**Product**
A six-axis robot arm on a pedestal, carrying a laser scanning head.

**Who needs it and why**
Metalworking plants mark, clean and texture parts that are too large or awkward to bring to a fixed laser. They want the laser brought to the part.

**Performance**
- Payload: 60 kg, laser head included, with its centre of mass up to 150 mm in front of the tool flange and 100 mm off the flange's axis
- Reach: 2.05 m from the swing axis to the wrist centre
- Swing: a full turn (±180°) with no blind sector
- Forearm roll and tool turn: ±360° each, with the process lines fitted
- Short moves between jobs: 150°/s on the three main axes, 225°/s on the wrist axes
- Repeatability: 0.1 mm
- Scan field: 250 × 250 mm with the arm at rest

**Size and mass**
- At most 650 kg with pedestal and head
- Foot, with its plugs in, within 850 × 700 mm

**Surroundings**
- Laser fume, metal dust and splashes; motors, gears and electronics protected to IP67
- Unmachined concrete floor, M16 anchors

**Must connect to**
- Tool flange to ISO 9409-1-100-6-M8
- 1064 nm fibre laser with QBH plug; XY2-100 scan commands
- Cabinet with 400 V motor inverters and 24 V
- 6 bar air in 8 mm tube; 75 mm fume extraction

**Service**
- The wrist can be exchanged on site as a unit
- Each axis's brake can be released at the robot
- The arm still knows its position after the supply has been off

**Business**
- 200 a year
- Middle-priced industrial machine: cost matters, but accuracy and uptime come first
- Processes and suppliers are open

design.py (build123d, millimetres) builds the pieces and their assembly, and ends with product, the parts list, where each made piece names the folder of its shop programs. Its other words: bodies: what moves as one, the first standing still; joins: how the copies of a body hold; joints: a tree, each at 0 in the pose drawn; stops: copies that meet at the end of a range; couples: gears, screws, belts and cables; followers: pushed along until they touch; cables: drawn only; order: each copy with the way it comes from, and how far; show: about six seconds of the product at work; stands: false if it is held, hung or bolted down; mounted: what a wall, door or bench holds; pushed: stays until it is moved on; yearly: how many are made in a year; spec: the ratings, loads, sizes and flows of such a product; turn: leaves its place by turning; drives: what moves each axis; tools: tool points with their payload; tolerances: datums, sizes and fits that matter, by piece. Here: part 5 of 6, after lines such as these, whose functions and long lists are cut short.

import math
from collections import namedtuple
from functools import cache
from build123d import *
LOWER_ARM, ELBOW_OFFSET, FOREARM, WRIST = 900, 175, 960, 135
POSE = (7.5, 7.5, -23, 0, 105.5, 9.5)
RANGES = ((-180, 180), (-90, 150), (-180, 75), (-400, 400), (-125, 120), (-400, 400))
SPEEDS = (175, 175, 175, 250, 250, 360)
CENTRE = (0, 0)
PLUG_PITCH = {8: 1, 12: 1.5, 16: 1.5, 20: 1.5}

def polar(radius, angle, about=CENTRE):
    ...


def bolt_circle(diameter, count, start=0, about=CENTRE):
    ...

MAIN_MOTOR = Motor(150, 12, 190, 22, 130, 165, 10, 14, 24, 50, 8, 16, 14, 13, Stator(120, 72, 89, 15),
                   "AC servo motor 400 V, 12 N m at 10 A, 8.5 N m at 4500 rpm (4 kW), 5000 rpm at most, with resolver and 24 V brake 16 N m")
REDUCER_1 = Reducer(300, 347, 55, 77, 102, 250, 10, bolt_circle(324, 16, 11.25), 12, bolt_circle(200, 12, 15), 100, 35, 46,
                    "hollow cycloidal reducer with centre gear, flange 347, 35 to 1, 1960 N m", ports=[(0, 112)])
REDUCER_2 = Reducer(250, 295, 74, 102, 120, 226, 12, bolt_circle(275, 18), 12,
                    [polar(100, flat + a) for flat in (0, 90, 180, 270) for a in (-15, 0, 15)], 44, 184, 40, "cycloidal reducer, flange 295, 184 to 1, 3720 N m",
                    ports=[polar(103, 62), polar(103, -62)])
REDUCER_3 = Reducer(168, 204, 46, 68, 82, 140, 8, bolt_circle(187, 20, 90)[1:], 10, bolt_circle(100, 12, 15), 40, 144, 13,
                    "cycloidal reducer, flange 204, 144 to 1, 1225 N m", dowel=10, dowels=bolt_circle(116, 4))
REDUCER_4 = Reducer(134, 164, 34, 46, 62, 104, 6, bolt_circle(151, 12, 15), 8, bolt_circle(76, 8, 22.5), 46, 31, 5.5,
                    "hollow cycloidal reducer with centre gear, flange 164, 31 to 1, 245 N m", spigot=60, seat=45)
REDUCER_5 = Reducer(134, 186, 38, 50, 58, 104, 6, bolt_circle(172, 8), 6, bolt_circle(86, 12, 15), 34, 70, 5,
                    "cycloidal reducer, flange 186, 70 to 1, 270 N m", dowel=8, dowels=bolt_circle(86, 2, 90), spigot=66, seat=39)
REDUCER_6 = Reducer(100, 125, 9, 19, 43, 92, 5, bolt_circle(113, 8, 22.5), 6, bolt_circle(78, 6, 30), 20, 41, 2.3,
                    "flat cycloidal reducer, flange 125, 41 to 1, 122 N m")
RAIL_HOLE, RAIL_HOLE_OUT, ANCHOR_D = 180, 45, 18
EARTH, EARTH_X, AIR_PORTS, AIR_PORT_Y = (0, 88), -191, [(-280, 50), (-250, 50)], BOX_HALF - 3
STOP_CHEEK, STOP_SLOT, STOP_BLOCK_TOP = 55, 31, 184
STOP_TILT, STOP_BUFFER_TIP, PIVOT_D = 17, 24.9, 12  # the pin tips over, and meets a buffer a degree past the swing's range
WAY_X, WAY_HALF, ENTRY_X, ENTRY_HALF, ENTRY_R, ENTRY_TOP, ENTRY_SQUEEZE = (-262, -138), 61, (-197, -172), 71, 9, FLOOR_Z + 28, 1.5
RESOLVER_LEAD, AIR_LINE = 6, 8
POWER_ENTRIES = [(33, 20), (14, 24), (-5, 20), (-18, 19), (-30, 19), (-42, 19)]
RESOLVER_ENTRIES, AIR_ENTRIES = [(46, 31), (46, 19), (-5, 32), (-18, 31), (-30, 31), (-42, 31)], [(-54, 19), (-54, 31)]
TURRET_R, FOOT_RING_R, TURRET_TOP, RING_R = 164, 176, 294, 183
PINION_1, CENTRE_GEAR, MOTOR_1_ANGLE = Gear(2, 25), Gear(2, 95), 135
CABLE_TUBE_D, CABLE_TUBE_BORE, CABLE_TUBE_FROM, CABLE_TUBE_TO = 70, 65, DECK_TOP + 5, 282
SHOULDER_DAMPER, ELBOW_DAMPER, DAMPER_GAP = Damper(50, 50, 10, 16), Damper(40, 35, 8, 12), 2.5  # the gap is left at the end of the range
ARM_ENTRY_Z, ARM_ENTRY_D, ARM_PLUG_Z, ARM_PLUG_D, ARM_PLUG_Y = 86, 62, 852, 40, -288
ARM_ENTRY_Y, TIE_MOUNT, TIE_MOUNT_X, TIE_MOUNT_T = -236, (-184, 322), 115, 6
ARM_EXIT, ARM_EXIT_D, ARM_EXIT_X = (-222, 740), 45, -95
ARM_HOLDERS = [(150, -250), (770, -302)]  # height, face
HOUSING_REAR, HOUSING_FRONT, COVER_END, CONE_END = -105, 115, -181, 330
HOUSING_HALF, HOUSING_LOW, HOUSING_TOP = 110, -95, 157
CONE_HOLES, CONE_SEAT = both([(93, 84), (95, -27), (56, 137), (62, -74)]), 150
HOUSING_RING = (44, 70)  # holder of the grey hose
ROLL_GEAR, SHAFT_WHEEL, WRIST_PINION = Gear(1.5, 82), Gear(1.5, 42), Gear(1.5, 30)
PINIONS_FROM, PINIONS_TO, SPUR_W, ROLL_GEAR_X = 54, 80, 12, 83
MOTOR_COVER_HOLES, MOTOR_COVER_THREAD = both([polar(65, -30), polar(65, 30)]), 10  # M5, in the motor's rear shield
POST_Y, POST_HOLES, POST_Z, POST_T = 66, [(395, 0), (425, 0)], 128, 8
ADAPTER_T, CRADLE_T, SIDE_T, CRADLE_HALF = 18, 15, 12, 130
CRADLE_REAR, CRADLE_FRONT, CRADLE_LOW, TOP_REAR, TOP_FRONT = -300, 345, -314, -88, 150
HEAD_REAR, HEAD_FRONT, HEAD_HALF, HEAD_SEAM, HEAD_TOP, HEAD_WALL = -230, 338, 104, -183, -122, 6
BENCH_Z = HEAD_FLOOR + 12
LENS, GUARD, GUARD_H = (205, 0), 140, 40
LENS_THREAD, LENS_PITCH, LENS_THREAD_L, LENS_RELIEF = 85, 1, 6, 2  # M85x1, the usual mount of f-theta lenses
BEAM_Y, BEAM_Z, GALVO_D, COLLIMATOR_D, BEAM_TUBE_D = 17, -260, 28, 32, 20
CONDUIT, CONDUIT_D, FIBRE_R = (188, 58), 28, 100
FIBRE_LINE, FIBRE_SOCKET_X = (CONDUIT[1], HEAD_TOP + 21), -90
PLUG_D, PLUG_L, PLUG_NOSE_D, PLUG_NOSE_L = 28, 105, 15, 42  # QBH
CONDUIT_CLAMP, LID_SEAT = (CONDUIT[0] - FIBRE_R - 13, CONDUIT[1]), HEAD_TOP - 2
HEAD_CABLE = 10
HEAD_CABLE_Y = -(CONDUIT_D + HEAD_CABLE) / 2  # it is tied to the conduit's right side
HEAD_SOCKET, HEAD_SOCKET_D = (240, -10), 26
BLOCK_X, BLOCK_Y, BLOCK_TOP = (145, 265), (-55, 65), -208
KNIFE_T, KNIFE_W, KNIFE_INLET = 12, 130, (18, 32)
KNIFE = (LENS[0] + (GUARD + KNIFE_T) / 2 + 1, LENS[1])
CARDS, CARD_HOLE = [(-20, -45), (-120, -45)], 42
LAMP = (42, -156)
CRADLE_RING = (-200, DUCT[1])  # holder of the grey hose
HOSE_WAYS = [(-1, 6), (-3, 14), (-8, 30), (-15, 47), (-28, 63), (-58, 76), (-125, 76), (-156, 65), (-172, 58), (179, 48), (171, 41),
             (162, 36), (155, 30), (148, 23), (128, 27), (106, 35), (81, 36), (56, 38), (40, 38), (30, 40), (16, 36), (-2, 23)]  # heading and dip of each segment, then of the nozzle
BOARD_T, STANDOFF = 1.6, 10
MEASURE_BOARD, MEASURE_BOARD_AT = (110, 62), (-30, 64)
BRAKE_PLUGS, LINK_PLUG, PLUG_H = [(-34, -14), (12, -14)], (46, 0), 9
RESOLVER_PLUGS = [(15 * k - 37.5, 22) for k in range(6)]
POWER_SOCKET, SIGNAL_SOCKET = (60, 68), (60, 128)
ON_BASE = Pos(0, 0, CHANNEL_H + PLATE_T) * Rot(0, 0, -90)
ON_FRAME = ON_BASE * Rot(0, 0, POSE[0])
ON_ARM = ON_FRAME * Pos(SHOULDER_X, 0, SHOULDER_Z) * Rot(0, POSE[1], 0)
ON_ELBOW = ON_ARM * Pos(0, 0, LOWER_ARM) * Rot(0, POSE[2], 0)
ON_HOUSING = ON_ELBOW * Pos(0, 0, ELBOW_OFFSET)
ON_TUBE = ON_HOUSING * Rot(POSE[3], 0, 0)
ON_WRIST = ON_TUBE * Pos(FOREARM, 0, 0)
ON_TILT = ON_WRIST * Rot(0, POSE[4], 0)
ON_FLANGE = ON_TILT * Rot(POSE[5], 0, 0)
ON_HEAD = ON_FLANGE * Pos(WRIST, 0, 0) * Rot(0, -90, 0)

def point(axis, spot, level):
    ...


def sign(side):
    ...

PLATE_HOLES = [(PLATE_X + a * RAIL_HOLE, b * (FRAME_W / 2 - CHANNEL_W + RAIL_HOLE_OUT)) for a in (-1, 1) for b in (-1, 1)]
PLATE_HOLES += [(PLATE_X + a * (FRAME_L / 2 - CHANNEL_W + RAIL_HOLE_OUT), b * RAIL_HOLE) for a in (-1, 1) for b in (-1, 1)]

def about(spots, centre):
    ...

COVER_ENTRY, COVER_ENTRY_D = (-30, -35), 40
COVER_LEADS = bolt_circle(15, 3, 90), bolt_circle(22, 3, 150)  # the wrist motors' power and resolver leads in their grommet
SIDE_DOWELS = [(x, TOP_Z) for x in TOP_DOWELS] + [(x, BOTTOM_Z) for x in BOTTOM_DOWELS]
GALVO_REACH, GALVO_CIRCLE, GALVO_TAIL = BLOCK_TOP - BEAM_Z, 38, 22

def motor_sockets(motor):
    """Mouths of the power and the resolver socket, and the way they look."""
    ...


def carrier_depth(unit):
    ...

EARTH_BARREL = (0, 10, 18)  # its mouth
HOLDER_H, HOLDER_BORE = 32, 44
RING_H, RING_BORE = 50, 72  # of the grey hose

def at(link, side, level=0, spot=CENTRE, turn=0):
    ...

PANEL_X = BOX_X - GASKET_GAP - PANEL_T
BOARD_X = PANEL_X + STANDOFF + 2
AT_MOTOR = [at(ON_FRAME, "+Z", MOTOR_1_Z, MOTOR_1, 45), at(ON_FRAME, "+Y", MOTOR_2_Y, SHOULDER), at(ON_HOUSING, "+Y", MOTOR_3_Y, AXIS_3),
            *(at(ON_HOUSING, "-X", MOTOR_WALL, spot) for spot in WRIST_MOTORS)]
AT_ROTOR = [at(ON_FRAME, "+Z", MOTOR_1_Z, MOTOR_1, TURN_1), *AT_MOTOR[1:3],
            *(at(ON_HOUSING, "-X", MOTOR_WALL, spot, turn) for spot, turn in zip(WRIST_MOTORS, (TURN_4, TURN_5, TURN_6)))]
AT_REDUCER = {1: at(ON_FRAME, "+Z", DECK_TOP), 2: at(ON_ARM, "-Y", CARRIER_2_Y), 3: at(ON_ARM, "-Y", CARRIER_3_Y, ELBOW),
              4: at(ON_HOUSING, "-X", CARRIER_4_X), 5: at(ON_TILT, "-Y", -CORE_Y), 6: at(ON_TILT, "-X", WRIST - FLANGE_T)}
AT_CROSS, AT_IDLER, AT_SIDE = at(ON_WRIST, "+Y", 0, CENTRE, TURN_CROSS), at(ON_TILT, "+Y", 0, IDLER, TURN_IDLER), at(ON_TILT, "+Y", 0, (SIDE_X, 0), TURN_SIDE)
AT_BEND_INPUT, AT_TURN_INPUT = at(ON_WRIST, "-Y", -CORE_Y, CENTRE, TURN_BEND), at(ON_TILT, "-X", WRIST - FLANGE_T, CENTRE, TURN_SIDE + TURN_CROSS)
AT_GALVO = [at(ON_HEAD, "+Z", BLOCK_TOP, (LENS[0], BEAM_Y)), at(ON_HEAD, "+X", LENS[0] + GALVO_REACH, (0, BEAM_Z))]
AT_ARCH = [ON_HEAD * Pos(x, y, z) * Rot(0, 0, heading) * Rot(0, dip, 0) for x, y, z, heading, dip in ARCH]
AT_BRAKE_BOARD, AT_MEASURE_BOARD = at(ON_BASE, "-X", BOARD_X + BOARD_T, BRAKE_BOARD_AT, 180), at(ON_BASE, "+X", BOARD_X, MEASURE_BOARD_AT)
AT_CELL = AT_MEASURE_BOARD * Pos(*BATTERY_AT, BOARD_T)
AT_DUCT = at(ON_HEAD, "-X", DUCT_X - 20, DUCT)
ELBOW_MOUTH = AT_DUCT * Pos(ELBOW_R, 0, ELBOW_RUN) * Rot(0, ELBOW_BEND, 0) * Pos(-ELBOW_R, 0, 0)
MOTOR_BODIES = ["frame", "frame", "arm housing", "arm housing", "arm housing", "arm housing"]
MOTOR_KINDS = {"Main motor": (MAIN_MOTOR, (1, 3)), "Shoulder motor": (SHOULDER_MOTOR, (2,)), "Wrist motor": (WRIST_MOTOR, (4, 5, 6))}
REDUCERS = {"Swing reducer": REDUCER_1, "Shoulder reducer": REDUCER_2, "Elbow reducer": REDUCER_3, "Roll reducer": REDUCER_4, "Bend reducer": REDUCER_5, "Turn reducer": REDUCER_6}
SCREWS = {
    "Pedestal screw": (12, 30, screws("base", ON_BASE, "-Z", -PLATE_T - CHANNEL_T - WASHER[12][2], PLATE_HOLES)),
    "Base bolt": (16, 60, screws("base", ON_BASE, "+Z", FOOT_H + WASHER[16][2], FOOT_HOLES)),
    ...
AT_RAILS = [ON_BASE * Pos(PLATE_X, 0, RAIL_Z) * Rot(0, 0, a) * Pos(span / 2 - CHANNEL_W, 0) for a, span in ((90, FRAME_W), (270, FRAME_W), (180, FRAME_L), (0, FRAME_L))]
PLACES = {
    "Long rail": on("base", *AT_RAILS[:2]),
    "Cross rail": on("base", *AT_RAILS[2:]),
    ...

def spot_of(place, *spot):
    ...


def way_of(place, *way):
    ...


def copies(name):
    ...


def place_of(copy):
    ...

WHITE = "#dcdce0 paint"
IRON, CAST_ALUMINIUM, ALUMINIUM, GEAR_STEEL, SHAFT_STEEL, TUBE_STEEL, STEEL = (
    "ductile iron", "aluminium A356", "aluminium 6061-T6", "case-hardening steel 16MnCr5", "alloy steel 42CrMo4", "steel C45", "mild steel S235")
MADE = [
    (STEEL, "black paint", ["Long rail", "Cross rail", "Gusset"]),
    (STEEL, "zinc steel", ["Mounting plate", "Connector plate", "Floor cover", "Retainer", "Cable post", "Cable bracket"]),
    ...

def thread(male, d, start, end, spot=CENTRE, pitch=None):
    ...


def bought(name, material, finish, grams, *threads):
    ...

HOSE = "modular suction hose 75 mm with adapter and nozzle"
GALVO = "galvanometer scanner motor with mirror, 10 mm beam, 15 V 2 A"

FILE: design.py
FIBRE_OPTICS = "fibre collimator 1064 nm, f 100, 8 mm beam, with two folding mirrors, beam tube, and QBH socket and plug with interlock contacts"
PIECES = {name: {"folder": name.lower().replace(" ", "_"), "material": material, "finish": finish} for material, finish, names in MADE for name in names}
BRIGHT = ("Base bolt", "Connector plate screw", "Shoulder screw", "Elbow screw", "Shoulder carrier screw", "Main motor screw", "Rear cover screw", "Cone screw",
          "Wrist screw", "Wrist cover screw", "Gear cover screw", "Top plate screw", "Earth screw", "Tie mount screw", "Blanking screw", "Pedestal screw")  # zinc flake
PIECES |= {name: {"bought": f"ISO4762 M{d}x{length}", "finish": "zinc steel" if name in BRIGHT else "blackened steel"} for name, (d, length, places) in SCREWS.items()}
PIECES |= {
    "Guide pin": {"bought": "ISO2338 16x30"},
    "Dowel": {"bought": "ISO2338 8x20"},
    "Carrier dowel": {"bought": "ISO2338 10x30"},
    "Plate dowel": {"bought": "ISO2338 6x24"},
    "Scanner dowel": {"bought": "ISO2338 8x40"},
    "Pedestal washer": {"bought": "ISO7089 M12"},
    "Base washer": {"bought": "ISO7089 M16"},
    "Shoulder washer": {"bought": "ISO7089 M12"},
    "Elbow washer": {"bought": "ISO7089 M8"},
    "Carrier washer": {"bought": "ISO7089 M10"},
    "Set screw": {"bought": "ISO4026 M5x5", "finish": "blackened steel"},
    "Jam nut": {"bought": "ISO4035 M8"},
    "Grease plug": {"bought": "ISO4026 M8x8", "finish": "blackened steel"},
    "Rim plug": {"bought": "ISO4026 M8x8", "finish": "zinc steel"},
    "Standoff": {"bought": "STANDOFF M3x12"},
    "Pivot screw": bought("shoulder screw 12 x 25, M10, ISO 7379", "alloy steel", "zinc steel", 48, thread(True, 10, 0, -16)),
    "Oil plug": bought("screw plug DIN908 M12x1.5 with sealing ring", STEEL, "zinc steel", 14, thread(True, 12, 0, -12, pitch=1.5)),
    "Stop buffer": bought("stop screw M20x1.5 with polyurethane tip", "alloy steel", "blackened steel", 125, thread(True, 20, 0, STOP_SLOT - STOP_CHEEK, pitch=1.5)),
    **{name: bought(f"polyurethane buffer {unit.d} x {unit.length}, 90 Shore A, on a steel plate with stud M{unit.stud}", "TPU", "#cfcfc8 plastic", grams, thread(True, unit.stud, 0, -unit.stud_length))
       for name, unit, grams in (("Shoulder damper", SHOULDER_DAMPER, 160), ("Elbow damper", ELBOW_DAMPER, 75))},
    "Port O-ring": bought("O-ring 10 x 2, FKM", "rubber FKM", "black rubber", 0.2),
    "Sealing cap": bought("rubber-coated sealing cap 30 x 4", "rubber NBR", "black rubber", 4),
    "Steady bush": bought("sealed drawn cup needle bearing HK1214-2RS, 12 x 16 x 14, greased for life", "bearing steel 100Cr6", "steel", 8),
    "Wrist seal": bought("rotary shaft seal 28 x 35 x 4, NBR", "rubber NBR", "black rubber", 2.5),
    "Bend shim": bought("shim ring 25 x 32 x 0.5, from a set of 0.1 to 1", "spring steel", "steel", 1.2),
    "Turn shim": bought("shim ring 10 x 16 x 0.5, DIN 988, from a set of 0.1 to 1", "spring steel", "steel", 0.5),
    "Port plug": bought("taper screw plug DIN906 M8x1, steel, hexagon socket 4", "steel", "zinc steel", 2.3, thread(True, 8, 0, -8, pitch=PLUG_PITCH[8])),
    "Main O-ring": bought("O-ring 132 x 2, FKM", "rubber FKM", "black rubber", 2.4),
    "Wrist O-ring": bought("O-ring 72 x 2, FKM", "rubber FKM", "black rubber", 1.3),
    "Swing O-ring": bought("O-ring 302 x 2, FKM", "rubber FKM", "black rubber", 5.4),
    "Swing seal": bought("rotary shaft seal 72 x 85 x 8, FKM", "rubber FKM", "black rubber", 22),
    "Bend seal": bought("rotary shaft seal 25 x 37 x 7, FKM", "rubber FKM", "black rubber", 7),
    "Turn seal": bought("rotary shaft seal 12 x 18 x 3, NBR", "rubber NBR", "black rubber", 0.8),
    "Harness grommet": bought("rubber grommet 65", "rubber", "black rubber", 12),
    "Exit grommet": bought("rubber grommet 45", "rubber", "black rubber", 8),
    "Harness seal": bought("split cable entry block 142 x 25 x 29.5 for 14 lines, 40 Shore A, IP67", "rubber NBR", "black rubber", 90),
    "Button boot": bought("push button sealing boot for a 10 mm hole, IP67", "silicone", "black rubber", 0.4),
    "Entry grommet": bought("rubber grommet 62", "rubber", "black rubber", 11),
    "Tie mount": bought("screw-on cable tie mount 50 x 50", "PA6", "black plastic", 14),
    "Air union": bought("push-in bulkhead union for 8 mm tube, M16x1.5", "brass", "chrome", 35, thread(True, 16, 0, -20, pitch=1.5)),
    "Earth lug": bought("angled ring terminal M6 for the 10 mm2 earth wire", "copper", "zinc steel", 5),
    "Cell holder": bought("battery holder 1/2 AA with spring contacts and solder pins", "PA6", "black plastic", 4),
    "Worm clip": bought("worm drive hose clip 70 to 90 x 9, DIN 3017", "stainless steel 304", "steel", 26),
    "Arm plug": bought("hole plug 40", "rubber", "black rubber", 10),
    "Grommet": bought("split multi-cable grommet 40, 3 x 9 and 3 x 6, IP67", "rubber", "black rubber", 18),
    "Cable holder": bought("hinged conduit holder 44 with stud M8", "aluminium", "aluminium", 90, thread(True, 8, 0, -12)),
    "Hose holder": bought("hinged hose holder 72 with stud M8", "aluminium", "aluminium", 140, thread(True, 8, 0, -12)),
    "Power socket": bought("keyed circular power connector, 4 pins of 63 A and 28 of 30 A, 600 V, IP67, with flange gasket and plug", "aluminium", "dark grey paint", 320),
    "Signal socket": bought("keyed circular signal connector, 12 pins, 60 V 4 A, IP67, with flange gasket and plug", "aluminium", "dark grey paint", 110),
    "Brake button": bought("sealed tactile switch 12 x 12, 24 V 50 mA", "PA6", "black plastic", 2),
    "Battery": bought("lithium cell ER14250 3.6 V, not rechargeable", "steel", "blue plastic", 10),
    "Lip seal": bought("rotary shaft seal 100 x 130 x 12, FKM", "rubber FKM", "black rubber", 110),
    "Small key": bought("parallel key DIN6885 B 3 x 3 x 10", "steel C45", "steel", 0.7),
    "Bend bevel gear": bought("hardened and ground mitre gear, module 1.5, 30 teeth, bore 25", GEAR_STEEL, "steel", 85),
    "Turn bevel gear": bought("hardened and ground mitre gear, module 1.5, 18 teeth, bore 10", GEAR_STEEL, "steel", 22),
    "Galvanometer": bought(GALVO, "steel", "blackened steel", 210),
    "Scan mirror": bought(GALVO, "steel", "chrome", 25),
    "Collimator": bought(FIBRE_OPTICS, "aluminium", "aluminium", 1400),
    "Fibre plug": bought(FIBRE_OPTICS, "stainless steel 304", "steel", 250),
    "Beam grommet": bought("rubber grommet 24 for a 20 mm tube", "rubber", "black rubber", 4),
    "Head socket": bought("keyed circular connector, 19 pins, 60 V 8 A, IP67, with flange gasket and plug", "aluminium", "dark grey paint", 120),
    "Cable tie": bought("cable tie 7.6 x 200, trimmed", "PA6", "black plastic", 2.5),
    "Driver card": bought("galvanometer driver card with XY2-100 input, 15 V 2 A", "aluminium", "green plastic", 110),
    "Emission lamp": bought("red LED signal lamp 24 V 0.5 W, M16", "PC", "red plastic", 15, thread(True, 16, 0, -12, pitch=1.5)),
    "Conduit fitting": bought("hinged conduit clamp 28 with stud M8", "aluminium", "aluminium", 60, thread(True, 8, 0, -12)),
    "Lens": bought("f-theta lens 1064 nm, f 420, fused silica, M85x1", "aluminium", "black paint", 1100, thread(True, LENS_THREAD, 0, LENS_THREAD_L, pitch=LENS_PITCH)),
    "Cover glass": bought("cover glass 126 x 3, fused silica", "glass", "clear", 82),
    "Glass seal": bought("O-ring 119 x 3.5, FKM", "rubber FKM", "black rubber", 6.8),
    "Air knife": bought("air knife 130 mm with two 8 mm inlets", "aluminium", "aluminium", 220),
    "Hose adapter": bought(HOSE, "acetal (POM)", "#2a2c38 plastic", 450, *(thread(False, 5, 0, 12, spot) for spot in bolt_circle(100, 4, 45))),
    "Hose segment": bought(HOSE, "acetal (POM)", "#1c1e28 plastic", 50),
    "Nozzle": bought(HOSE, "acetal (POM)", "#1c1e28 plastic", 90),
    "Hose clip": bought(HOSE, "aluminium", "aluminium", 40),
    "Drum clip": bought(HOSE, "aluminium", "aluminium", 35),
    "Duct elbow": bought("rubber elbow 75 mm, 45 degrees", "rubber EPDM", "#8f95a3 plastic", 250),
}
for kind, (motor, numbers) in MOTOR_KINDS.items():
    for part, material, finish, share in (("case", "aluminium", WHITE, 0.27), ("stator", "steel", "copper", 0.36), ("rotor", "steel", "steel", 0.23),
                                          ("brake", "steel", "blackened steel", 0.12), ("resolver", "steel", "brass", 0.02)):
        PIECES[f"{kind} {part}"] = bought(motor.name, material, finish, 1000 * motor.kg * share)
PIECES["Scanner block"]["threads"] = [thread(False, LENS_THREAD, BENCH_Z, BENCH_Z + LENS_THREAD_L, LENS, LENS_PITCH)]
PIECES["Main motor case"]["threads"] = [thread(False, 5, MAIN_MOTOR.length, MAIN_MOTOR.length - MOTOR_COVER_THREAD, spot) for spot in MOTOR_COVER_HOLES]
for kind, unit in REDUCERS.items():
    holes = [] if unit.seat else [thread(False, unit.carrier_screw, 0, carrier_depth(unit), spot) for spot in unit.carrier_holes]
    share = 0.16 if unit is REDUCER_1 else 0.06
    PIECES[f"{kind} case"] = bought(unit.name, "alloy steel", WHITE if unit in (REDUCER_2, REDUCER_3, REDUCER_6) else "steel", 300 * unit.kg)
    PIECES[f"{kind} carrier"] = bought(unit.name, "alloy steel", "steel", 1000 * (0.7 - share) * unit.kg, *holes)
    PIECES[f"{kind} input"] = bought(unit.name, "alloy steel", "steel", 1000 * share * unit.kg)
for kind, name, grams in (("6800", "sealed ball bearing 6800-2RS C3, 10 x 19 x 5", 5.5), ("6900", "ball bearing 6900 C3, 10 x 22 x 6", 10), ("6805", "sealed ball bearing 6805-2RS C3, 25 x 37 x 7", 22),
                          ("HK1312", "needle bearing HK1312, 13 x 19 x 12, with inner ring IR 10 x 13 x 12.5", 14), ("6810", "sealed ball bearing 6810 C3, 50 x 65 x 7", 52),
                          ("6814", "sealed ball bearing 6814 C3, 70 x 90 x 10", 140), ("6919", "sealed ball bearing 6919 C3, 95 x 130 x 18", 600)):
    PIECES |= {f"Bearing {kind} {ring} ring": bought(name, "bearing steel 100Cr6", "steel", grams * share) for ring, share in (("outer", 2 / 3), ("inner", 1 / 3))}

BODIES = {"base": []}
for name, places in PLACES.items():
    for copy, (body, place) in zip(copies(name), places):
        BODIES.setdefault(body, []).append(copy)

# Each bearing's shaft, and its housing where the outer ring is pressed too (N7). The small ball bearings are pressed on their shafts only, which takes
# about 8 of the 11 to 25 microns of a C3 bearing; their outer rings slide in H7 seats. So does that of the 6810, the bend's free bearing:
# the main bearings inside the reducers locate the roll and the bend, and the 6919 and the 6810 support them.
BEARING_SHAFTS = {
    "6919": ["Forearm tube-1"], "6814": ["Cable tube-1"], "6810": ["Trunnion-1"], "6805": ["Bend tube-1"] * 3, "6800": ["Turn shaft-1"], "HK1312": ["Turn shaft-1"],
    "6900": ["Turn shaft-1", *["Cross shaft-1"] * 2, *["Cross shaft-2"] * 2, *["Idler shaft-1"] * 2],
}
BEARING_HOUSINGS = {"6919": "Cone-1", "6814": "Swing reducer input-1", "HK1312": "Bend tube-1"}
PRESSED = [("Cable tube-1", "Frame-1"), ("Swing pinion-1", "Main motor rotor-1"), ("Roll pinion-1", "Wrist motor rotor-1"), ("Motor pinion-1", "Wrist motor rotor-2"),
           ("Motor pinion-2", "Wrist motor rotor-3"), ("Swing seal-1", "Swing reducer input-1"), ("Bend seal-1", "Roll reducer input-1"), ("Turn seal-1", "Bend tube-1"),
           ("Steady bush-1", "Bend tube-1"), ("Steady bush-2", "Bend tube-1"), ("Bend wheel-1", "Bend tube-1"), ("Turn wheel-1", "Turn shaft-1"), ("Bend bevel gear-1", "Bend tube-1"),
           ("Bend bevel gear-2", "Bend reducer input-1"), ("Turn bevel gear-1", "Turn shaft-1"), ("Turn bevel gear-2", "Cross shaft-1"), ("Turn bevel gear-3", "Cross shaft-2"),
           ("Turn bevel gear-4", "Turn reducer input-1"), ("Side gear-1", "Cross shaft-1"), ("Side gear-2", "Idler shaft-1"), ("Side gear-3", "Cross shaft-2"),
           ("Sealing cap-1", "Wrist housing-1"), ("Wrist seal-1", "Wrist housing-1"), ("Beam grommet-1", "Head housing-1"), ("Lip seal-1", "Cone-1"), ("Arm plug-1", "Lower arm-1"), ("Grommet-1", "Rear cover-1"),
           ("Harness grommet-1", "Frame-1"), ("Harness grommet-2", "Cable tube-1"), ("Entry grommet-1", "Lower arm-1"), ("Exit grommet-1", "Lower arm-1"),
           *((c, "Connector plate-1") for c in copies("Button boot")),
           *((c, "Arm housing-1") for c in copies("Carrier dowel")), *((c, "Head housing-1") for c in copies("Scanner dowel")),
           *zip(copies("Plate dowel"), ["Side plate-1"] * len(SIDE_DOWELS) + ["Side plate-2"] * len(SIDE_DOWELS)),
           *zip(copies("Dowel"), ["Arm housing-1"] * 2 + ["Forearm tube-1"] + ["Tilting body-1"] * 2 + ["Tool flange-1"] + ["Wrist housing-1"] * 2 + ["Adapter-1"] * 2),
           *((c, "Mounting plate-1") for c in copies("Guide pin")), *((c, "Connector plate-1") for c in copies("Standoff")),
           *((f"Bearing {kind} inner ring-{k + 1}", shaft) for kind, shafts in BEARING_SHAFTS.items() for k, shaft in enumerate(shafts)),
           *((f"Bearing {kind} outer ring-1", housing) for kind, housing in BEARING_HOUSINGS.items())]
JOINS = [[a, b, "press"] for a, b in PRESSED]  # pressed outer rings, dowels (m6) and seals are drawn at their nominal size
JOINS += [[a, b, "weld"] for a in copies("Long rail") for b in copies("Cross rail")]  # MAG, along the mitres
JOINS += [[gusset, (copies("Long rail") + copies("Cross rail"))[k // 2], "weld"] for k, gusset in enumerate(copies("Gusset"))]
JOINS += [[a, b, "snap"] for a, b in zip(copies("Hose segment") + ["Nozzle-1"], ["Hose adapter-1"] + copies("Hose segment"))]  # friction ball joints that are bent by hand and stay so
JOINS += [["Duct elbow-1", "Hose adapter-1", "press"], ["Worm clip-1", "Duct elbow-1", "clamp"], ["Battery-1", "Cell holder-1", "snap"]]
JOINS += [[c, "Brake board-1", "solder"] for c in copies("Brake button")] + [["Cell holder-1", "Measurement board-1", "solder"]]


def hinge(name, fixed, moves, place, way=(0, 0, 1), **more):
    return {"name": name, "type": "hinge", "on": fixed, "moves": moves, "at": spot_of(place, 0, 0, 0), "axis": way_of(place, *way), **more}


AXES = ["swing", "shoulder", "elbow", "roll", "bend", "turn"]
LINKS = ["base", "frame", "lower arm", "arm housing", "forearm", "tilting body", "head"]
AXIS_LINES = [(ON_FRAME, (0, 0, 1)), (ON_ARM, (0, 1, 0)), (ON_ELBOW, (0, 1, 0)), (ON_TUBE, (1, 0, 0)), (ON_TILT, (0, 1, 0)), (ON_FLANGE * Pos(WRIST, 0, 0), (1, 0, 0))]
JOINTS = [hinge(AXES[k], LINKS[k], LINKS[k + 1], *AXIS_LINES[k], range=[end - POSE[k] for end in RANGES[k]]) for k in range(6)]
JOINTS += [hinge(f"rotor {k + 1}", MOTOR_BODIES[k], f"rotor {k + 1}", AT_ROTOR[k], (0, 0, 1 if k < 3 else -1)) for k in range(6)]
JOINTS += [
    hinge("centre gear", "frame", "centre gear", AT_REDUCER[1]),
    hinge("roll input", "arm housing", "roll input", at(ON_HOUSING, "+X", ROLL_GEAR_X)),
    hinge("bend tube", "forearm", "bend tube", place_of("Bend wheel-1")),
    hinge("turn shaft", "arm housing", "turn shaft", place_of("Turn wheel-1")),
    hinge("bend input", "forearm", "bend input", place_of("Bend bevel gear-2")),
    hinge("cross shaft", "forearm", "cross shaft", AT_CROSS),
    hinge("idler", "tilting body", "idler", AT_IDLER),
    hinge("side shaft", "tilting body", "side shaft", AT_SIDE),
    hinge("turn input", "tilting body", "turn input", place_of("Turn bevel gear-4")),
    hinge("scan x", "head", "mirror x", AT_GALVO[0], range=[-11, 11]),
    hinge("scan y", "head", "mirror y", AT_GALVO[1], range=[-11, 11]),
    hinge("stop pin", "base", "stop pin", place_of("Stop pin-1"), (1, 0, 0), range=[-STOP_TILT, STOP_TILT]),
]


def couple(follows, drive, ratio, follower, driver, **more):
    return {"follows": follows, "drive": drive, "ratio": ratio, "between": [follower, driver], **more}


def step_up(driver, follower):
    return -driver.teeth / follower.teeth

# The wrist is a differential: roll turns the gears of bend and turn as well, and bend those of turn. Each train follows its own axis here
COUPLES = [
    couple("centre gear", "swing", REDUCER_1.ratio, "Swing reducer input-1", "Swing reducer case-1", unit=True),
    couple("rotor 1", "centre gear", step_up(CENTRE_GEAR, PINION_1), "Swing pinion-1", "Swing reducer input-1"),
    couple("rotor 2", "shoulder", -REDUCER_2.ratio, "Shoulder reducer input-1", "Shoulder reducer case-1", unit=True),
    couple("rotor 3", "elbow", REDUCER_3.ratio, "Elbow reducer input-1", "Elbow reducer carrier-1", unit=True),
    couple("roll input", "roll", REDUCER_4.ratio, "Roll reducer input-1", "Roll reducer carrier-1", unit=True),
    couple("rotor 4", "roll input", step_up(ROLL_GEAR, WRIST_PINION), "Roll pinion-1", "Roll reducer input-1"),
    couple("bend input", "bend", REDUCER_5.ratio, "Bend reducer input-1", "Bend reducer case-1", unit=True),
    couple("bend tube", "bend input", 1, "Bend bevel gear-1", "Bend bevel gear-2"),
    couple("rotor 5", "bend tube", step_up(SHAFT_WHEEL, WRIST_PINION), "Motor pinion-1", "Bend wheel-1"),
    couple("turn input", "turn", REDUCER_6.ratio, "Turn reducer input-1", "Turn reducer carrier-1", unit=True),
    couple("side shaft", "turn input", -1, "Turn bevel gear-3", "Turn bevel gear-4"),
    couple("idler", "side shaft", -1, "Side gear-2", "Side gear-3"),
    couple("cross shaft", "idler", -1, "Side gear-1", "Side gear-2"),
    couple("turn shaft", "cross shaft", 1, "Turn bevel gear-1", "Turn bevel gear-2"),
    couple("rotor 6", "turn shaft", step_up(SHAFT_WHEEL, WRIST_PINION), "Motor pinion-2", "Turn wheel-1"),
]

MOTORS = [("Main motor", 1), ("Shoulder motor", 1), ("Main motor", 2), ("Wrist motor", 1), ("Wrist motor", 2), ("Wrist motor", 3)]
# Rated: motor torque x ratio x efficiency (0.85, wrist 0.8), or the reducer's rating where that is less. Peak: the inverter's current limit.
# The top speeds are those of short moves between jobs; at them the motors give less than this without a pause, as their names say.
TORQUES = [(1350, 3800), (3720, 7500), (1225, 3060), (210, 520), (250, 540), (122, 244)]
DRIVES = [{"joint": axis, "by": [f"{kind} stator-{n}", f"{kind} rotor-{n}"], "rated": rated, "peak": peak, "speed": speed, "brake": True}
          for axis, (kind, n), (rated, peak), speed in zip(AXES, MOTORS, TORQUES, SPEEDS)]
DRIVES[4]["with"], DRIVES[5]["with"] = "roll", "bend"  # motor 6 turns with roll too
DRIVES += [{"joint": joint, "by": [f"Galvanometer-{n}", f"Scan mirror-{n}"], "rated": 0.03, "peak": 0.15, "speed": 3000} for n, joint in ((1, "scan x"), (2, "scan y"))]

# ---- Cables. A station is (body, link, place) or (body, link, place, heading) ----
def headed(stations):
    """Body, place and heading; a station without one heads between its neighbours."""
    places, rows = [(link * Pos(*place)).position for body, link, place, *heading in stations], []
    for k, (body, link, place, *heading) in enumerate(stations):
        way = Vector(way_of(link, *heading[0])) if heading else (places[k] - places[k - 1]).normalized() + (places[k + 1] - places[k]).normalized()
        rows.append((body, places[k], way.normalized()))
    return rows


def course(stations):
    """Body, place, heading and a side vector that is carried along without twist."""
    side, rows = Vector(1, 0, 0), []
    for body, place, way in headed(stations):
        if rows:
            half = (rows[-1][2] + way).normalized()
            side -= half * 2 * side.dot(half)
        side = (side - way * side.dot(way)).normalized()
        rows.append((body, place, way, side))
    return rows


def cable(d, stations, lane=CENTRE, before=(), after=(), finish="black rubber"):
    """A cable in its lane beside the stations of a bundle, with stations of its own at each end."""
    shared = [(body, Location(), tuple(place + side * lane[0] + way.cross(side) * lane[1]), tuple(way)) for body, place, way, side in course(stations)]
    return {"d": d, "finish": finish, "through": [[body, list(place), list(way)] for body, place, way in headed([*before, *shared, *after])]}


def spliced(*stretches):
    return stretches[0] | {"through": [station for stretch in stretches for station in stretch["through"]]}


def via(body, link, *rows):
    return [(body, link, row[:3], *([row[3:]] if row[3:] else [])) for row in rows]


def jog(body, link, start, end):
    """Two opposite bends from one run along x to another."""
    a, b, ahead = Vector(start), Vector(end), Vector(1, 0, 0)
    run, chord = b.X - a.X, (b - a).normalized()
    across = b - a - ahead * run
    corner = (ahead + across.normalized()) * run / 2
    middle = [(a + corner, across), (b - corner, across)] if across.length > run + 5 else [((a + b) / 2, chord * 2 * chord.X - ahead)]
    return via(body, link, *((*place, *way.normalized()) for place, way in [(a, ahead), *middle, (b, ahead)]))


def stretch(line, first, count):
    return line | {"through": line["through"][first:first + count]}


# The leads of motors 3 to 6 are bundled a little off the swing's axis, and the other lines lie beside them. Lanes count from that bundle's middle
BUNDLE_Y, UNDER_DECK_X, RESOLVER_DROP_X, SOCKET_BACK = -12, -82, -245, PANEL_X + 16
POWER_LANES = [(27, 14), (25, -11), (8, -3), (1, -12), (-1, 5), (-6, -6)]
SIGNAL_LANES, AIR_LANES = [(30, 2), (21, -24), (12, 7), (7, 10), (1, 12), (-11, 1)], [(-6, -18), (-1, 18)]
POWER_RUNS = [(32, 12), (10, 10), (-7, 7), (-18, 5), (-27, 8), (-36, 5)]  # where each line lies under the deck
SIGNAL_RUNS, AIR_RUNS = [(42, 10), (38, 4), (-7, 17), (-14, 14), (-23, 14), (-31, 14)], [(-46, 5), (-45, 13)]
POWER_PINS = about([(15, -5), (-1, -12), (-4, 9), (-15, -9), (-17, 0), (-14, 11)], POWER_SOCKET)
AIR_CROSSINGS = [(-296, 22), (-258, 76)]  # where the air lines cross the box
THROUGH_BASE = via("frame", ON_FRAME, (0, BUNDLE_Y, CABLE_TUBE_FROM + 20, 0, 0, 1), (0, BUNDLE_Y, TURRET_TOP, 0, 0, 1))
PAST_SHOULDER = [*via("frame", ON_FRAME, (-4, -67, 349, -0.1, -1, 0), (-4, -150, 318), (37, -220, 282), (111, -276, 346)), *via("lower arm", ON_ARM, (-35, -292, -37))]  # loose, without a sleeve
THROUGH_ARM = via("lower arm", ON_ARM, (-10, -282, 43), (0, ARM_ENTRY_Y, ARM_ENTRY_Z + 2, 0, 1, 0.45), (2, -180, 158), (0, -204, 430),
                  (-7, -220, 660), (-88, *ARM_EXIT, -1, 0, 0), (-159, -179, 718), (-184, -111, 694, -0.2, 1, 0))
INTO_HOUSING = via("arm housing", ON_HOUSING, (-273, -20, -241), (-265, -25, -105, 0.1, 0, 1))
# From the bundle to the power and the resolver socket of motors 1 to 3
BRANCHES = [[via("frame", ON_FRAME, (-24, 0, 360), (-52, -40, 415), (-100, -67, 450, -1, -0.1, 0.25), (-146, -24, 453, 0, 1, 0)),
             via("frame", ON_FRAME, (-8, 20, 370), (-40, 2, 455), (-120, -25, 480), (-175, 0, 462))],
            [via("frame", ON_FRAME, (24, 76, 358, 0.2, 1, 0), (26, 220, 368, 0, 1, 0.15), (24, 304, 451, 0, 0, 1)),
             via("frame", ON_FRAME, (28, 34, 330), (46, 90, 342), (52, 240, 370), (54, 304, 441, 0, 0, 1))],
            [via("arm housing", ON_HOUSING, (-235, 20, z - 85), (-185, 135, z)) for z in (-190, -222)]]
UP_THE_ARM = via("lower arm", ON_ARM, (-45, -312, -45, 0.3, -0.2, 1), (-22, -316, 55), (0, ARM_HOLDERS[0][1] - HOLDER_H, ARM_HOLDERS[0][0], 0, 0, 1), (12, -276, 334), (0, -294, 473), (6, -321, 609, 0, -0.15, 1))
# The conduit slides through the port in the cell's wall. Behind it hangs a bight from the laser's cabinet, which pays out 0.9 m for swing and shoulder
WALL_PORT, BIGHT_R, BIGHT_DEPTH = ON_BASE * Pos(-680, -138, 615) * Rot(0, 0, -25), 120, 480
FROM_THE_WALL = [*via("base", WALL_PORT, (-3 * BIGHT_R, 0, 0, 0, 0, -1), (-3 * BIGHT_R, 0, -BIGHT_DEPTH, 0, 0, -1), (-2 * BIGHT_R, 0, -BIGHT_DEPTH - BIGHT_R, 1, 0, 0),
                      (-BIGHT_R, 0, -BIGHT_DEPTH, 0, 0, 1), (-BIGHT_R, 0, -BIGHT_R, 0, 0, 1), (0, 0, 0, 1, 0, 0)),
                 *via("base", ON_BASE, (-290, -245, 565), (-45, -300, 525), (65, -325, 730), (140, -325, 1035), (275, -320, 1160))]
# Conduit, head cable and air lines slide in the same holders from the elbow on. A loop of 1.3 m beside the cone, above the grey hose, winds on to the forearm as it rolls
ROLL_LOOP = [*via("arm housing", ON_HOUSING, (425, 55, -80), (455, 105, 0), (395, 165, 100), (325, 230, 145), (235, 330, 180), (105, 385, 205)),
             *via("forearm", ON_TUBE, (15, 330, 210), (10, 225, 190), (145, 130, 140), (245, 80, 125))]
# A second loop, behind the wrist, makes 1.9 m from the forearm's holder to the head's clamp; 400 degrees of turn take 1.55 m at the worst bend
TURN_LOOP = via("forearm", ON_TUBE, (790, 130, 65), (770, 200, 215), (757, 315, 260), (800, 390, 240), (875, 405, 188), (935, 335, 135))
DRESS = [*via("lower arm", ON_ARM, (0, ARM_HOLDERS[1][1] - HOLDER_H, ARM_HOLDERS[1][0], 0, 0, 1), (-10, -328, 906), (0, -280, 1002)),
         *via("arm housing", ON_HOUSING, (118, -190, -78), (172, -92, -106), (245, -40, -126, 1, 0.25, -0.2)), *ROLL_LOOP,
         *via("forearm", ON_TUBE, (POST_HOLES[0][0], POST_Y - HOLDER_H, POST_Z, 1, 0, 0), (465, 45, 105), (565, 100, -10), (620, 110, -30), (725, 120, -15)), *TURN_LOOP]
PROCESS_WAY = FROM_THE_WALL + DRESS + via("forearm", ON_TUBE, (945, 190, 140, 0.15, -1, 0))
LAY = 180  # how the four lines lie in the holders
CONDUIT_LANE, HEAD_CABLE_LANE, HOLDER_LANES = polar(6, LAY), polar(16, LAY - 124), [polar(13, LAY - 161), polar(13, LAY + 161)]
KNIFE_MOUTH = (KNIFE[0] + (KNIFE_T + KNIFE_INLET[0]) / 2, KNIFE_INLET[1] - KNIFE_W / 2, CRADLE_LOW - 22)
TO_KNIFE = via("head", ON_HEAD, (48, 114, 242, 1, -0.4, -0.6), (117, 99, 172), (138, 116, 92), (134, 148, -40), (195, 148, -190), (KNIFE_MOUTH[0], 149, -295, 0, 0, -1),
               (KNIFE_MOUTH[0], 104, KNIFE_MOUTH[2], 0, -1, 0), (*KNIFE_MOUTH, 0, -1, 0))
SUCTION_WAY = [*via("base", ON_BASE, (-697, -80, 647, 1, 0, -0.5), (-458, -100, 527), (-200, -130, 470), (-62, -140, 690), (-5, -120, 950), (40, -20, 1150)),
               *via("arm housing", ON_HOUSING, (-270, 190, -160), (HOUSING_RING[0], HOUSING_HALF - 2 + RING_H, HOUSING_RING[1], 1, 0, 0), (300, 195, 55)),
               *via("forearm", ON_TUBE, (620, 205, 60), (850, 185, 60)),
               *via("head", ON_HEAD, (62, 175, 95), (78, 180, -50), (-40, 180, -200), (CRADLE_RING[0], CRADLE_HALF + RING_H, CRADLE_RING[1], -1, 0, 0), (-315, 168, -215), (-415, 20, -215)),
               *via("head", ELBOW_MOUTH, (0, 0, 0, 0, 0, -1))]  # a bellows hose, which stretches and slides in its two holders


def to_the_tube(entry, run):
    """From the far face of the harness seal, under the deck."""
    return via("base", ON_BASE, (ENTRY_X[1], *entry, 1, 0, 0), (UNDER_DECK_X, *run, 1, 0, 0))


def motor_lead(axis, socket):
    """The power and brake lead (socket 0) or the resolver lead (socket 1) of a motor."""
    motor, body, place = MOTOR_KINDS[MOTORS[axis][0]][0], MOTOR_BODIES[axis], AT_MOTOR[axis]
    mouths, way = motor_sockets(motor)
    entry, run, lane = (row[axis] for row in ((POWER_ENTRIES, POWER_RUNS, POWER_LANES), (RESOLVER_ENTRIES, SIGNAL_RUNS, SIGNAL_LANES))[socket])
    plug = (BOARD_X + BOARD_T + PLUG_H, *about(RESOLVER_PLUGS[::-1], MEASURE_BOARD_AT)[axis]) if socket else (SOCKET_BACK, *POWER_PINS[axis])
    drop = (RESOLVER_DROP_X, *plug[1:]) if socket else plug
    start = via("base", ON_BASE, (*plug, 1, 0, 0)) * socket + jog("base", ON_BASE, drop, (ENTRY_X[0], *entry)) + to_the_tube(entry, run)
    bundle = THROUGH_BASE + (PAST_SHOULDER + THROUGH_ARM) * (axis > 1) + INTO_HOUSING * (axis > 2)
    if axis > 2:
        y, z = about(COVER_LEADS[socket], COVER_ENTRY)[axis - 3]
        end = via(body, ON_HOUSING, (COVER_END - 15, y, z, 1, 0, 0)) + jog(body, ON_HOUSING, (COVER_END + 8, y, z), spot_of(ON_HOUSING.inverse() * place, *mouths[socket]))
    else:
        end = BRANCHES[axis][socket] + via(body, place, (*mouths[socket], *(-v for v in way)))
    return cable(RESOLVER_LEAD if socket else motor.lead, bundle, lane, start, end)


def air_line(k):
    """Inside the base and through the swing reducer with the harness, then along the outside of the arm."""
    (x, z), pair, entry = AIR_PORTS[k], (AIR_LINE * (k - 0.5), 0), AIR_ENTRIES[k]
    start = via("base", ON_BASE, (x, AIR_PORT_Y - 20, z, 0, -1, 0), (AIR_CROSSINGS[k][0], 10, AIR_CROSSINGS[k][1], 0, -1, 0), (ENTRY_X[0], *entry, 1, 0, 0)) + to_the_tube(entry, AIR_RUNS[k])
    inside = cable(AIR_LINE, THROUGH_BASE + PAST_SHOULDER + THROUGH_ARM, AIR_LANES[k], start)
    return spliced(stretch(inside, 0, len(start + THROUGH_BASE + PAST_SHOULDER) - 1), cable(AIR_LINE, UP_THE_ARM, pair),
                   stretch(cable(AIR_LINE, PROCESS_WAY, HOLDER_LANES[k]), len(FROM_THE_WALL), len(DRESS)), cable(AIR_LINE, TO_KNIFE, pair))


def head_lead(d, *rows):
    return cable(d, [], before=via("head", ON_HEAD, *rows))


def over_the_wrist(y):
    return [station for place in AT_ARCH for station in via("head", place, (0, y, 0, 1, 0, 0))]


def fibre_bend(angle):
    (x, z), (u, w) = polar(FIBRE_R, angle, (CONDUIT[0] - FIBRE_R, FIBRE_LINE[1] + FIBRE_R)), polar(1, angle - 90)
    return x, FIBRE_LINE[0], z, u, 0, w


def from_head_socket(x, y):
    """Down from a pin, and back under the lid."""
    u, v, back, r = HEAD_SOCKET[0] + x, HEAD_SOCKET[1] + y, LID_SEAT - 16, 22 + x
    return [(u, v, back, 0, 0, -1), (u - r, v, back - r, -1, 0, 0)]


def to_card(card, x, y):
    u, v = CARDS[card][0] + x, CARDS[card][1] + y
    return [(u + 40, v, CARD_TOP + 45 + 25 * card, -1, 0, -0.1), (u, v, CARD_TOP, 0, 0, -1)]


CARD_TOP = BENCH_Z + 28

# Supply rails, the arm's from the controller's cabinet, whose stop chain opens the drive contactors and drops the brakes:
#   drives   3 x 0 to 400 V from six inverters, by the power socket: motors 1 and 3 10 A (28 A peak), motor 2 24 A (48 A), motors 4 to 6 3 A (8 A).
#            Screened 90 C torsion cable, each with a brake pair: 13 mm leads of 4 x 2.5, a 20 mm lead of 4 x 10 and 9 mm leads of 4 x 0.75 mm2, which bear
#            13, 31 and 6 A when six are bunched at 40 C. With the resolver leads and the air lines they fill 36% of the cable tube's grommets
#   brakes   24 V, 3.6 A, by the power socket to the brake board: its release input, or the transistor behind one of its six buttons, feeds a brake pair
#            through a 5 A fuse; the pair joins its motor lead in the socket's shell. A 33 V suppressor across each coil lets it drop out in some 20 ms
#   measure  24 V, 0.3 A and RS-485, by the signal socket to the measurement board: three power amplifiers excite two resolvers each, at 3.5 V and 10 kHz,
#            and all twelve windings are read at each crest by the 6 mm leads. With the 24 V off, the 3.6 V cell pulses the resolvers and goes on counting turns
#   earth    from the power socket by a green and yellow wire of 10 mm2 to a screw of its own in the base, and by a core of each motor lead to its motor
#   head     +-15 V, 4 A and 24 V, 0.02 A from the laser's cabinet, by the 10 mm head cable and the head socket: a lead to each driver card, and one to the lamp
#   scan     XY2-100 from the scan controller in that cabinet, on five twisted pairs of the head cable (clock, sync, x, y, status): a second lead to each card,
#            which drives its galvanometer and reads its position detector
#   laser    the fibre in the conduit. Its two monitor wires are closed by the QBH socket's contacts: a broken fibre or a loose plug opens the laser's interlock
#   air      6 bar for the air knife, from two unions in the base; the grey hose leads the fume to the extractor
CABLES = [
    *(motor_lead(axis, socket) for axis in range(6) for socket in (0, 1)),
    *(cable(5, [], before=[*via("base", ON_BASE, (SOCKET_BACK, POWER_SOCKET[0] + y, POWER_SOCKET[1] + 17, 1, 0, 0), (PANEL_X + reach, 30 - x / 2 - 15, 108, 0, -1, 0.4)),
                           *via("base", AT_BRAKE_BOARD, (x, v, -PLUG_H - 4, 0, 0, 1))]) for (x, v), y, reach in zip(BRAKE_PLUGS, (3, 9), (55, 75))),
    cable(4, [], before=[*via("base", ON_BASE, (SOCKET_BACK, *SIGNAL_SOCKET, 1, 0, 0), (PANEL_X + 85, 45, 100, 0, -0.6, -0.8)), *via("base", AT_MEASURE_BOARD, (*LINK_PLUG, BOARD_T + PLUG_H, 0, 0, -1))]),
    cable(CONDUIT_D, PROCESS_WAY, CONDUIT_LANE,
          after=over_the_wrist(0) + via("head", ON_HEAD, *(fibre_bend(angle) for angle in (-15, -50, -90)), (FIBRE_SOCKET_X + PLUG_L, *FIBRE_LINE, -1, 0, 0))),
    cable(HEAD_CABLE, PROCESS_WAY, HEAD_CABLE_LANE, after=over_the_wrist(HEAD_CABLE_Y) + via("head", ON_HEAD, (215, 15, -12, 0.7, -0.7, -0.25), (*HEAD_SOCKET, LID_SEAT + 67, 0, 0, -1))),
    cable(70, SUCTION_WAY, finish="#8f95a3 plastic"),
    *(air_line(k) for k in (0, 1)),
    cable(6.5, [], finish="#9fc51c plastic", before=[*via("base", ON_BASE, (SOCKET_BACK, POWER_SOCKET[0] + 14, POWER_SOCKET[1] + 8, 1, 0, 0)),
                                                     *via("base", place_of("Earth lug-1"), (*EARTH_BARREL, 0, 0, -1))]),
    *(head_lead(4, *from_head_socket(3 - 6 * card, y), *to_card(card, 20, 4 * y)) for card in (0, 1) for y in (-3, 3)),
    head_lead(3, *from_head_socket(0, -9), (LAMP[0] + 40, 55 - HEAD_HALF, LAMP[1], -1, -0.2, 0), (LAMP[0], 25.5 - HEAD_HALF, LAMP[1], 0, -1, 0)),
    head_lead(4, (LENS[0], BEAM_Y, BLOCK_TOP + GALVO_TAIL, 0, 0, 1), (LENS[0] - 20, BEAM_Y, BLOCK_TOP + GALVO_TAIL + 20, -1, 0, 0), *to_card(0, -20, 20)),
    head_lead(4, (LENS[0] + GALVO_REACH + GALVO_TAIL, 0, BEAM_Z, 1, 0, 0), (312, -35, -228, 0, -1, 0.6), (265, -76, -200, -1, 0, 0), *to_card(1, -20, -20)),
]


# ---- Order of assembly ----
def put(names, link, side, travel):
    return {"put": [names] if isinstance(names, str) else names, "from": way_of(link, *point(side, CENTRE, sign(side))), "travel": travel}


def along(names, link, *moves):
    return {"put": [names] if isinstance(names, str) else names, "path": [way_of(link, *move) for move in moves]}


def fit(name, first=1, last=None, travel=None):
    """Copies that go in along their own axis."""
    names = copies(name)[first - 1:last]
    return put(names, place_of(names[0]), "+Z", travel or (SCREWS[name][1] + 20 if name in SCREWS else 40))


def group(name, first, *steps):
    return {"group": name, "steps": [{"put": [first] if isinstance(first, str) else first}, *steps]}


def bearing(kind, n):
    return [f"Bearing {kind} outer ring-{n}", f"Bearing {kind} inner ring-{n}"]


def motor_unit(axis):
    kind, n = MOTORS[axis - 1]
    return [f"{kind} {part}-{n}" for part in ("case", "stator", "rotor", "brake", "resolver")]


def reducer_unit(kind):
    return [f"{kind} reducer {part}-1" for part in ("case", "carrier", "input")]


def key(copy):
    return put(copy, place_of(copy), "+X", 30)


def side_shaft_steps(shaft, first_bearing, first_key, bevel):
    """The outer bearing is pressed on to the bare shaft, and the inner one while the shaft stands in its sleeve with its outer end on the anvil."""
    name = f"shaft of bevel gear {bevel}"
    return [group(name, shaft, put(bearing("6900", first_bearing + 1), ON_WRIST, "+Y", 30)), put(f"@{name}", ON_WRIST, "+Y", 70), put(bearing("6900", first_bearing), ON_WRIST, "-Y", 30),
            put(f"Turn shim-{bevel}", ON_WRIST, "-Y", 30), key(f"Small key-{first_key}"), key(f"Small key-{first_key + 1}"), put(f"Turn bevel gear-{bevel}", ON_WRIST, "-Y", 30)]


WRIST_SHAFT_STEPS = [
    group("shafts", "Bend tube-1", put("Steady bush-1", ON_TUBE, "-X", 210), put("Steady bush-2", ON_TUBE, "+X", 210),
          put("Turn shaft-1", ON_TUBE, "+X", 920), put(bearing("6800", 1), ON_TUBE, "+X", 40),
          put(bearing("HK1312", 1), ON_TUBE, "+X", 40), fit("Turn seal"), put(bearing("6805", 2), ON_TUBE, "+X", 80), put(bearing("6805", 3), ON_TUBE, "+X", 80),
          put("Gear spacer-1", ON_TUBE, "+X", 70), put("Bend shim-1", ON_TUBE, "+X", 40), put("Turn shim-1", ON_TUBE, "+X", 30),
          key("Small key-2"), along("Small key-4", ON_TUBE, (0, 2, 0), (30, 0, 0))),
    put("Wrist seal-1", ON_TUBE, "-X", 170), put("@shafts", ON_TUBE, "-X", 220), put("Bearing spacer-1", ON_TUBE, "-X", 880), put("Retainer-1", ON_TUBE, "-X", 720), fit("Retainer screw"),
    along("Bend bevel gear-1", ON_WRIST, (27, 0, 0), (0, -120, 0)), put("Turn bevel gear-1", ON_WRIST, "+X", 80), fit("Sealing cap"), fit("Port plug", 1, 1), fit("Port plug", 2, 2),
]
TILT_STEPS = [
    group("tilting body", "Tilting body-1", fit("Port plug", 3, 3, 70), fit("Port plug", 4, 4, 70)), along("@tilting body", ON_WRIST, (180, 0, -90)),
    group("trunnion", "Trunnion-1", put(bearing("6810", 1), ON_WRIST, "-Y", 50), *side_shaft_steps("Cross shaft-1", 2, 5, 2)), put("@trunnion", ON_WRIST, "+Y", 90), fit("Trunnion screw", travel=60),
    group("cartridge", "Cartridge-1", *side_shaft_steps("Cross shaft-2", 4, 7, 3)), put("@cartridge", ON_WRIST, "+Y", 90), fit("Cartridge screw"),
    put(["Side gear-1", "Side gear-3"], ON_WRIST, "+Y", 40),
    group("idler", "Idler shaft-1", key("Small key-9"), put("Side gear-2", ON_WRIST, "+Y", 30), put(bearing("6900", 7), ON_WRIST, "+Y", 20), put(bearing("6900", 6), ON_WRIST, "-Y", 20)),
    put("@idler", ON_WRIST, "+Y", 45), fit("Dowel", 4, 5), put("Gear cover-1", ON_WRIST, "+Y", 30), fit("Gear cover screw"), fit("Dowel", 7, 8, 70),
    group("bend reducer", reducer_unit("Bend"), put("Bend shim-2", ON_WRIST, "+Y", 30), key("Small key-10"), put("Bend bevel gear-2", ON_WRIST, "+Y", 30)),
    put("@bend reducer", ON_WRIST, "-Y", 90), fit("Bend carrier screw"),
    put("Wrist cover-1", ON_WRIST, "-Y", 40), fit("Wrist cover screw"), fit("Grease plug"),
    group("turn reducer", reducer_unit("Turn"), put("Turn shim-4", ON_TILT, "-X", 30), along("Small key-11", AT_TURN_INPUT, (2, 0, 0), (0, 0, 30)),
          put("Turn bevel gear-4", ON_TILT, "-X", 30)),
    put("@turn reducer", ON_TILT, "+X", 60), fit("Turn case screw"),
    put("Tool flange-1", ON_TILT, "+X", 30), fit("Flange screw"), fit("Dowel", 6, 6), fit("Rim plug", 1, 1), fit("Rim plug", 2), fit("Port plug", 5),
]
# The wrist housing is screwed to the tube while its four screws lie open; the tilting body is built on to it afterwards.
FOREARM_STEPS = [
    put(reducer_unit("Roll"), ON_TUBE, "-X", 90), fit("Roll case screw", travel=90),
    group("tube", "Forearm tube-1", put("Lip seal-1", ON_TUBE, "-X", 160), put(bearing("6919", 1), ON_TUBE, "-X", 140), fit("Dowel", 3, 3)),
    put("@tube", ON_TUBE, "+X", 170), fit("Roll carrier screw", travel=130),
    group("wrist", "Wrist housing-1", *WRIST_SHAFT_STEPS), put("@wrist", ON_TUBE, "+X", 730), fit("Wrist screw", travel=270), *TILT_STEPS,
    put(bearing("6805", 1), ON_TUBE, "-X", 70), fit("Bend seal", travel=60), key("Small key-1"), put("Bend wheel-1", ON_TUBE, "-X", 50), key("Small key-3"), put("Turn wheel-1", ON_TUBE, "-X", 40),
    put(bearing("6900", 1), ON_TUBE, "-X", 20),
]
# Cone, tube and wrist come off as one by eight screws; each motor comes out with its pinion.
UPPER_ARM_STEPS = [
    fit("Carrier dowel", travel=70), fit("Dowel", 1, 2), group("forearm", "Cone-1", *FOREARM_STEPS), put("@forearm", ON_HOUSING, "+X", 130),
    *(along(copy, ON_HOUSING, (240, 0, 0), (0, y, z)) for copy, (y, z) in zip(copies("Cone screw"), CONE_HOLES)),
    *(step for axis, pinion in ((4, "Roll pinion-1"), (5, "Motor pinion-1"), (6, "Motor pinion-2"))
      for step in (group(f"motor {axis}", motor_unit(axis), put(f"Wrist O-ring-{axis - 3}", ON_HOUSING, "+X", 50), put(pinion, ON_HOUSING, "+X", 40), fit("Set screw", axis - 2, axis - 2)),
                   put(f"@motor {axis}", ON_HOUSING, "-X", 230))),
    fit("Wrist motor screw", travel=180), put("Rear cover-1", ON_HOUSING, "-X", 40), fit("Rear cover screw", travel=90), fit("Grommet"), fit("Oil plug", 5, 5), fit("Oil plug", 6), fit("Hose holder", 1, 1),
]
HEAD_STEPS = [
    group("scanner", "Scanner block-1", *(step for n in (1, 2) for step in (put([f"Galvanometer-{n}", f"Scan mirror-{n}"], AT_GALVO[n - 1], "+Z", 90), fit("Galvanometer screw", 2 * n - 1, 2 * n, 50)))),
    put("@scanner", ON_HEAD, "+Z", 120), fit("Scanner dowel", travel=50), fit("Block screw"), fit("Driver card", travel=120), fit("Card screw", travel=120), fit("Beam grommet"),
    fit("Head gasket"), put("Head lid-1", ON_HEAD, "+Z", 30), fit("Lid screw", travel=80), fit("Conduit fitting"), fit("Head socket"), fit("Head socket screw", travel=80), fit("Emission lamp"),
    put("Bottom plate-1", ON_HEAD, "-Z", 30), fit("Head foot screw"), put("Collimator-1", ON_HEAD, "-X", 480), fit("Collimator foot screw", travel=230),
    fit("Fibre plug", travel=450) | {"turn": {"at": spot_of(ON_HEAD, FIBRE_SOCKET_X, *FIBRE_LINE), "axis": way_of(ON_HEAD, 1, 0, 0), "angle": 90}},
    put("Lens-1", ON_HEAD, "-Z", 50), group("guard", "Lens guard-1", fit("Cover glass"), fit("Glass seal")), put("@guard", ON_HEAD, "-Z", 40),
    put("Air knife-1", ON_HEAD, "-Z", 50), fit("Guard screw"), fit("Knife screw"),
]
# The cone's joint and the wrist's covers and reducers go on with flange sealant. Axes 1 to 4 are filled with oil, and the wrist with grease.
ORDER = [
    {"put": copies("Long rail")}, put("Cross rail-1", ON_BASE, "-X", 100), put("Cross rail-2", ON_BASE, "+X", 100),
    *(put(copies("Gusset")[2 * k:2 * k + 2], rail, "+X", 80) for k, rail in enumerate(AT_RAILS)), put("Mounting plate-1", ON_BASE, "+Z", 30),
    *(along(copy, ON_BASE, (0, 0, -40), (x, 0, 0) if abs(y) == RAIL_HOLE else (0, y, 0))
      for name in ("Pedestal washer", "Pedestal screw") for copy, (x, y) in zip(copies(name), PLATE_HOLES)), fit("Guide pin"),
    group("turret", "Frame-1", put("Cable tube-1", ON_BASE, "-Z", 170), fit("Harness grommet", 1, 1),
          group("swing reducer", reducer_unit("Swing"), fit("Swing seal"), put("Swing O-ring-1", ON_BASE, "+Z", 130)), put("@swing reducer", ON_BASE, "-Z", 220),
          fit("Swing case screw", travel=100), put(bearing("6814", 1), ON_BASE, "-Z", 30), fit("Harness grommet", 2),
          put("Port O-ring-1", ON_BASE, "-Z", 30), put("Base-1", ON_BASE, "-Z", 150), fit("Swing carrier screw", travel=90),
          *(put(copy, ON_BASE, "-Z", 50) for copy in ("Harness seal-1", "Floor gasket-1", "Floor cover-1")), fit("Floor cover screw")),
    put("@turret", ON_BASE, "+Z", 40), fit("Base washer", travel=150), fit("Base bolt", travel=150),
    put("Stop pin-1", ON_BASE, "+X", 160), fit("Pivot screw", travel=160), fit("Stop buffer", 1, 1), fit("Stop buffer", 2),
    group("motor 1", motor_unit(1), put("Main O-ring-1", ON_BASE, "-Z", 60), put("Swing pinion-1", ON_BASE, "-Z", 50), fit("Set screw", 1, 1)),
    put("@motor 1", ON_BASE, "+Z", 460), fit("Main motor screw", 1, 4, 240), fit("Oil plug", 1, 1), fit("Oil plug", 2, 2), fit("Oil plug", 3, 4),
    group("lower arm", "Lower arm-1", put(reducer_unit("Shoulder"), ON_ARM, "+Y", 60), fit("Shoulder washer", travel=90), fit("Shoulder screw", travel=130),
          put(reducer_unit("Elbow"), ON_ARM, "+Y", 60), fit("Elbow washer", travel=60), fit("Elbow screw", travel=90), put(["Main O-ring-4", "Main O-ring-5", "Port O-ring-2", "Port O-ring-3"], ON_ARM, "+Y", 100),
          *(fit(name, n, n) for name in ("Shoulder damper", "Elbow damper") for n in (1, 2)), fit("Blanking screw"),
          fit("Arm plug"), fit("Entry grommet"), fit("Exit grommet"), fit("Cable holder", 1, 2), fit("Tie mount"), fit("Tie mount screw")),
    put("@lower arm", ON_ARM, "-Y", 300), fit("Shoulder carrier screw", travel=130),
    group("motor 2", motor_unit(2), put("Main O-ring-2", ON_FRAME, "-Y", 60)), put("@motor 2", ON_FRAME, "+Y", 70), fit("Main motor screw", 5, 8, 290),
    group("upper arm", "Arm housing-1", *UPPER_ARM_STEPS), put("@upper arm", ON_ARM, "+Y", 160), fit("Carrier washer", travel=260), fit("Elbow carrier screw", travel=260),
    group("motor 3", motor_unit(3), put("Main O-ring-3", ON_ARM, "-Y", 60)), put("@motor 3", ON_ARM, "+Y", 170), fit("Main motor screw", 9, 12, 240),
    put("Motor cover-1", ON_ARM, "+Y", 230), fit("Motor cover screw", travel=60),
    put("Cable bracket-1", ON_HOUSING, "-Z", 30), fit("Bracket screw"), put("Cable post-1", ON_TUBE, "+Y", 50), fit("Post screw"), fit("Cable holder", 3, 3), fit("Jam nut"),
    fit("Earth lug", travel=150), fit("Earth screw", travel=150), fit("Air union"),
    group("connector plate", "Connector plate-1", put(copies("Standoff"), ON_BASE, "-X", 20), fit("Power socket"), fit("Signal socket"), fit("Socket screw", travel=80), fit("Button boot"),
          group("brake board", "Brake board-1", fit("Brake button")), put("@brake board", ON_BASE, "+X", 30),
          group("measurement board", "Measurement board-1", fit("Cell holder"), put("Battery-1", AT_CELL, "+Z", 30)), put("@measurement board", ON_BASE, "+X", 30), fit("Board screw")),
    put("Gasket-1", ON_BASE, "-X", 20), put("@connector plate", ON_BASE, "-X", 50), fit("Connector plate screw"),
    put("Adapter-1", ON_HEAD, "-Z", 30), fit("Dowel", 9), put("Top plate-1", ON_HEAD, "-Z", 30), fit("Tool screw"),
    group("laser head", "Head housing-1", *HEAD_STEPS, put("Side plate-2", ON_HEAD, "+Y", 30), fit("Bottom plate screw", 7),
          group("suction side", "Side plate-1", put("Duct plate-1", ON_HEAD, "-Y", 30), fit("Duct plate screw")), put("@suction side", ON_HEAD, "-Y", 30), fit("Bottom plate screw", 1, 6)),
    put("@laser head", ON_HEAD, "-Z", 60), fit("Top plate screw", 5), fit("Top plate screw", 1, 4), fit("Plate dowel", 5), fit("Plate dowel", 1, 4), fit("Hose holder", 2),
    put(["Hose adapter-1", "Drum clip-1"], ON_HEAD, "+X", 70), fit("Hose adapter screw", travel=190), fit("Hose clip"), *(fit("Hose segment", n, n) for n in range(1, len(HOSE_WAYS))), fit("Nozzle"),
    group("duct", "Duct elbow-1", put("Worm clip-1", AT_DUCT, "-Z", 30)), put("@duct", AT_DUCT, "+Z", 170), fit("Cable tie", 1, 1), fit("Cable tie", 2),
]
# The cradle is screwed together before its dowel holes are reamed through both plates. Adapter and top plate are reamed as a set,
# and so are bottom plate, head housing and scanner block, before the optics go in
REAMED_TOGETHER = [["Side plate", "Bottom plate"], ["Side plate", "Top plate"], ["Adapter", "Top plate"],
                   ["Head housing", "Bottom plate"], ["Head housing", "Scanner block"], ["Bottom plate", "Scanner block"]]
